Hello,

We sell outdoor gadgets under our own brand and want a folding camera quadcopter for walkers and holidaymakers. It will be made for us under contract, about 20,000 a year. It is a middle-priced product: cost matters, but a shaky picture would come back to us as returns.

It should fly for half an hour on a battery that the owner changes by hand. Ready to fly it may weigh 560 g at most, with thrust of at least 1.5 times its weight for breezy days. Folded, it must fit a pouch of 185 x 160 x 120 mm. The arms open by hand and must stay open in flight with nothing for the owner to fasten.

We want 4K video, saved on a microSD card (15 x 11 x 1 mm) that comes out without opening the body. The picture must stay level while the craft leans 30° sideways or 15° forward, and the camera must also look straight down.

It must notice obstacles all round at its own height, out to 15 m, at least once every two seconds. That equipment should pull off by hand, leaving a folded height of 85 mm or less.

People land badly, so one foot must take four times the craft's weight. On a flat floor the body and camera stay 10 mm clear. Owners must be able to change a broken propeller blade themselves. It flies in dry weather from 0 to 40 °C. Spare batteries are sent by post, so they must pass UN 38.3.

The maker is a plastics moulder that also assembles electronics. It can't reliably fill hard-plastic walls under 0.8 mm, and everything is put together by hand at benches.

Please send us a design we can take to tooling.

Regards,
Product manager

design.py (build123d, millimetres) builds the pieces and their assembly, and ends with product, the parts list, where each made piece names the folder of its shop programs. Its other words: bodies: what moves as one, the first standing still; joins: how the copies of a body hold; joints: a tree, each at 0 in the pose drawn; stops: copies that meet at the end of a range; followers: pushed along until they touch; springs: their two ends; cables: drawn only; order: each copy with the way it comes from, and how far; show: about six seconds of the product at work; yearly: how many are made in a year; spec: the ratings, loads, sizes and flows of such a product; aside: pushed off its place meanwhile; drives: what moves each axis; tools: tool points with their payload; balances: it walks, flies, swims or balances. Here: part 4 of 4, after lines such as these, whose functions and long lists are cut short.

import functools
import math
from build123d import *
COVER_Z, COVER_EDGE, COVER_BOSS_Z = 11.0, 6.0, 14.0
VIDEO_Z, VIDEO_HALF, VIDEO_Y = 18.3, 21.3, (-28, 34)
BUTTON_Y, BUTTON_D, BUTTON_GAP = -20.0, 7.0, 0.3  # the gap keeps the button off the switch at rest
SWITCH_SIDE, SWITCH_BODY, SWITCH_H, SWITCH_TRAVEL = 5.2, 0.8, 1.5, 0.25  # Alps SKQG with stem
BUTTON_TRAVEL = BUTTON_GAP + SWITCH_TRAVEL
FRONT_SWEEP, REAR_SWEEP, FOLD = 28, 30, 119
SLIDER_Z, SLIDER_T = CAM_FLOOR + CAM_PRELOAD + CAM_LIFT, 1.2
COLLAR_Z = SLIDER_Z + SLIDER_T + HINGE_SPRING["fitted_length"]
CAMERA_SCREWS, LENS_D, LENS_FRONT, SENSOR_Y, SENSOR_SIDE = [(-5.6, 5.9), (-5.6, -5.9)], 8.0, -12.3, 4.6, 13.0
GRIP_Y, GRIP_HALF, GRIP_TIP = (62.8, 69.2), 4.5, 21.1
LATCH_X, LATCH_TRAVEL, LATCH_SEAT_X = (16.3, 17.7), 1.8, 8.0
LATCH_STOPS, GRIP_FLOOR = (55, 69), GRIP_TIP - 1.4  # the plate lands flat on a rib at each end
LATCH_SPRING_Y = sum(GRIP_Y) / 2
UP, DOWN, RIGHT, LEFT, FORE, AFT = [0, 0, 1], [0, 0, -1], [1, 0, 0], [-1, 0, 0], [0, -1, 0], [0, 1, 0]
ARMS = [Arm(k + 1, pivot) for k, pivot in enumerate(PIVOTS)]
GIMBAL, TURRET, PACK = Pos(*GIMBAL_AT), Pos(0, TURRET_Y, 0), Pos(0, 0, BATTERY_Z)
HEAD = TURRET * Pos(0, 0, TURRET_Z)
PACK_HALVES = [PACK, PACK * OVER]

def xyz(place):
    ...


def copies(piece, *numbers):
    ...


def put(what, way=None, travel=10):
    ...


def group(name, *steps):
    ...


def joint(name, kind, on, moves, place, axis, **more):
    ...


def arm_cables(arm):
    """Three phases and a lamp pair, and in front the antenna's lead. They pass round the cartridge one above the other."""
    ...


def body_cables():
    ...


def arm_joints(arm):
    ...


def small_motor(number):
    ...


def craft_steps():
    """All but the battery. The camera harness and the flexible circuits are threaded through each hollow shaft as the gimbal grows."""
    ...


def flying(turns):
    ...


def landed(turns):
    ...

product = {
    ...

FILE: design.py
    "joints": [
        *[entry for arm in ARMS for entry in arm_joints(arm)],
        joint("gimbal yaw", "hinge", "frame", "yaw", GIMBAL, UP, range=[-25, 25]),
        joint("gimbal roll", "hinge", "yaw", "roll", GIMBAL, AFT, range=[-35, 35]),
        joint("gimbal pitch", "hinge", "roll", "camera", GIMBAL, LEFT, range=[-90, 20]),
        joint("turret scan", "hinge", "frame", "turret head", HEAD, UP),  # turns all round on its slip ring
        joint("battery", "slide", "frame", "battery", PACK, AFT, range=[0, 110], comes_out=True, after={"right latch": LATCH_TRAVEL, "left latch": LATCH_TRAVEL}),
        *[joint(name, "slide", "battery", name, half * Pos(GRIP_TIP, LATCH_SPRING_Y, 0), way, range=[0, LATCH_TRAVEL])
          for name, half, way in zip(("right latch", "left latch"), PACK_HALVES, (LEFT, RIGHT))],
        joint("button", "slide", "frame", "button", Pos(0, BUTTON_Y, COVER_Z), UP, range=[0, BUTTON_TRAVEL], holds_by="hand"),
        joint("plunger", "slide", "frame", "plunger", Pos(0, BUTTON_Y, VIDEO_Z - SWITCH_H), UP, range=[0, SWITCH_TRAVEL])],
    "stops": [
        *[{"joint": f"{arm.name} fold", "at": angle, "between": [f"{arm.title} arm-1", "Frame-1"]} for arm in ARMS for angle in (0, FOLD)],
        *[{"joint": name, "at": end, "between": [f"Battery latch-{n + 1}", "Battery shell-1"]} for n, name in enumerate(("right latch", "left latch")) for end in (0, LATCH_TRAVEL)],
        {"joint": "battery", "at": 0, "between": ["Battery shell-2", "Frame-1"]},
        {"joint": "button", "at": 0, "between": ["Power button-1", "Bottom cover-1"]},
        {"joint": "button", "at": BUTTON_TRAVEL, "between": ["Power button-1", "Switch plunger-1"]}],
    "followers": [*[{"joint": f"{arm.name} cam", "between": arm.one("Sliding cam", "Fixed cam"), "toward": -1} for arm in ARMS],
                  {"joint": "plunger", "between": ["Switch plunger-1", "Power button-1"], "toward": -1}],
    "springs": [
        *[{"copy": f"Hinge spring-{arm.number}", "from": ["frame", xyz(arm.hinge * Pos(0, 0, COLLAR_Z))],
           "to": [f"{arm.name} cam", xyz(arm.hinge * Pos(0, 0, SLIDER_Z + SLIDER_T))]} for arm in ARMS],
        *[{"copy": f"Latch spring-{n + 1}", "from": ["battery", xyz(half * Pos(LATCH_SEAT_X, LATCH_SPRING_Y, 0))],
           "to": [name, xyz(half * Pos(GRIP_FLOOR, LATCH_SPRING_Y, 0))]} for n, (name, half) in enumerate(zip(("right latch", "left latch"), PACK_HALVES))]],
    # Rotors: 4.8 mN m an ampere, less 0.35 A of no-load current. Hover takes 0.015 N m and 3.4 A at 8200 rpm; at 7.6 V full throttle gives
    #   0.028 N m and 6.2 A at 11300 rpm, and a thrust of 1.9 times the weight. The propellers' wash cools the open motors.
    # Gimbal and turret: 10 mN m an ampere, 0.2 A rated and 0.4 A peak
    "drives": [
        *[{"joint": f"{arm.name} rotor", "by": arm.one("Motor stator", "Magnet ring"), "rated": 0.02, "peak": 0.036, "speed": 68000} for arm in ARMS],
        *[{"joint": name, "by": small_motor(n + 1), "rated": 0.002, "peak": 0.004, "speed": speed}
          for n, (name, speed) in enumerate((("gimbal yaw", 100), ("gimbal roll", 100), ("gimbal pitch", 100), ("turret scan", 360)))]],
    "tools": [{"on": "Camera module-1", "at": xyz(GIMBAL * Pos(0, LENS_FRONT, 0)), "payload_kg": 0}],
    "balances": True,
    # Rails: battery 7.6 V, 10 A in flight and 26 A peak, from the cells through the battery board's 30 A fuse and protection, the outer two blade
    #   contacts and two 16 AWG leads to the flight board; 5 V 2 A and 3.3 V 0.3 A from the flight board's regulators, which the power button turns
    #   on and off; 7.6 V behind a switch and a 2.5 A fuse for gimbal and turret. The inner two blades serve the balance charger, outside the craft.
    # Rotor motors: each has a sensorless gate driver and three MOSFET half bridges on the flight board, and three phases through the arm. With 16 milliohm
    #   in each current path the four lose 0.7 W in hover and 2.5 W at full throttle, which the board's planes spread: 8 and 26 K over the air inside.
    #   Each driver reads its 2 milliohm shunt with its own amplifier, by two tracks that carry no motor current.
    # Lamps: 5 V 20 mA, a pair each, from a current-limited regulator of their own, so that a short in a hinge leaves the controller running.
    # Gimbal: 7.6 V 1.2 A and serial data by the gimbal lead; three drivers on the gimbal board, a flexible circuit with phases and Hall signals to each
    #   motor, 2 wide with its pads in a line along it; the pitch motor's runs on to the camera's inertial sensor.
    # Camera: 5 V, I2C, a MIPI clock and four data lanes by a micro-coaxial harness through the three hollow shafts to the video board, which has the link
    #   lead, the flow module's lead and a coaxial lead to the antenna in each front leg. GPS and compass: 5 V, serial, I2C and a time pulse by the GPS lead.
    # The handset's commands and the video share one radio link; when it drops, the flight controller flies home by itself.
    # Turret: 7.6 V 0.5 A and serial data by its plug; its board drives the scan motor, finds the head's zero by the index magnet, and reaches the
    #   rangefinder through the slip ring.
    # There are no brakes and no stop button: the battery itself holds the drivers off by their DRVOFF line, until the running controller arms them.
    # Folding an arm unwinds 11 mm of its wires from the hinge. In front they bow out ahead of the battery, and in the rear inside the duct
    #   behind the wire guard, 2 x 28 x 33; the wires are drawn for open arms
    "cables": [*[lead for arm in ARMS for lead in arm_cables(arm)], *body_cables()],
    "order": [
        put("Battery shell-2"),
        group("cells", put("Battery board-1"), put("Battery socket-1", FORE), put(copies("Cell", 1, 2), AFT)), put("@cells", UP, 18),
        *[step for n, way in ((1, LEFT), (2, RIGHT)) for step in (group(f"latch {n}", put(f"Battery latch-{n}"), put(f"Latch spring-{n}", way)), put(f"@latch {n}", UP))],
        put("Battery shell-1", UP, 18),
        # The pack is pushed into the finished craft, last of all, and the bay's mouth presses its latches in on their ramps.
        group("craft", *craft_steps()),
        {**put("@craft", FORE, 110), "aside": {"Battery latch-1": [-LATCH_TRAVEL, 0, 0], "Battery latch-2": [LATCH_TRAVEL, 0, 0]}}],
    "show": [
        {"move": {**flying(3), "gimbal yaw": 25, "gimbal roll": 30, "turret scan": 360}, "seconds": 1.2, "steady": True},
        {"move": {**flying(7), "gimbal yaw": -25, "gimbal roll": -30, "gimbal pitch": -30, "turret scan": 840}, "seconds": 1.6, "steady": True},
        {"move": {**flying(10), "gimbal yaw": 0, "gimbal roll": 0, "gimbal pitch": -90, "turret scan": 1200}, "seconds": 1.2, "steady": True},
        {"move": {**landed(10), "gimbal pitch": 0, "turret scan": 1440}, "seconds": 0.8},
        {"move": {f"{arm.name} fold": FOLD for arm in ARMS[2:]}, "seconds": 0.9},
        {"move": {f"{arm.name} fold": FOLD for arm in ARMS[:2]}, "seconds": 0.9}],
    "spec": {"grams": 480, "volts": 7.6, "watts": 76, "run_hours": 0.5, "loads": [{"on": foot, "newtons": 20, "way": UP} for foot in copies("Foot", 1, 3)]},
}
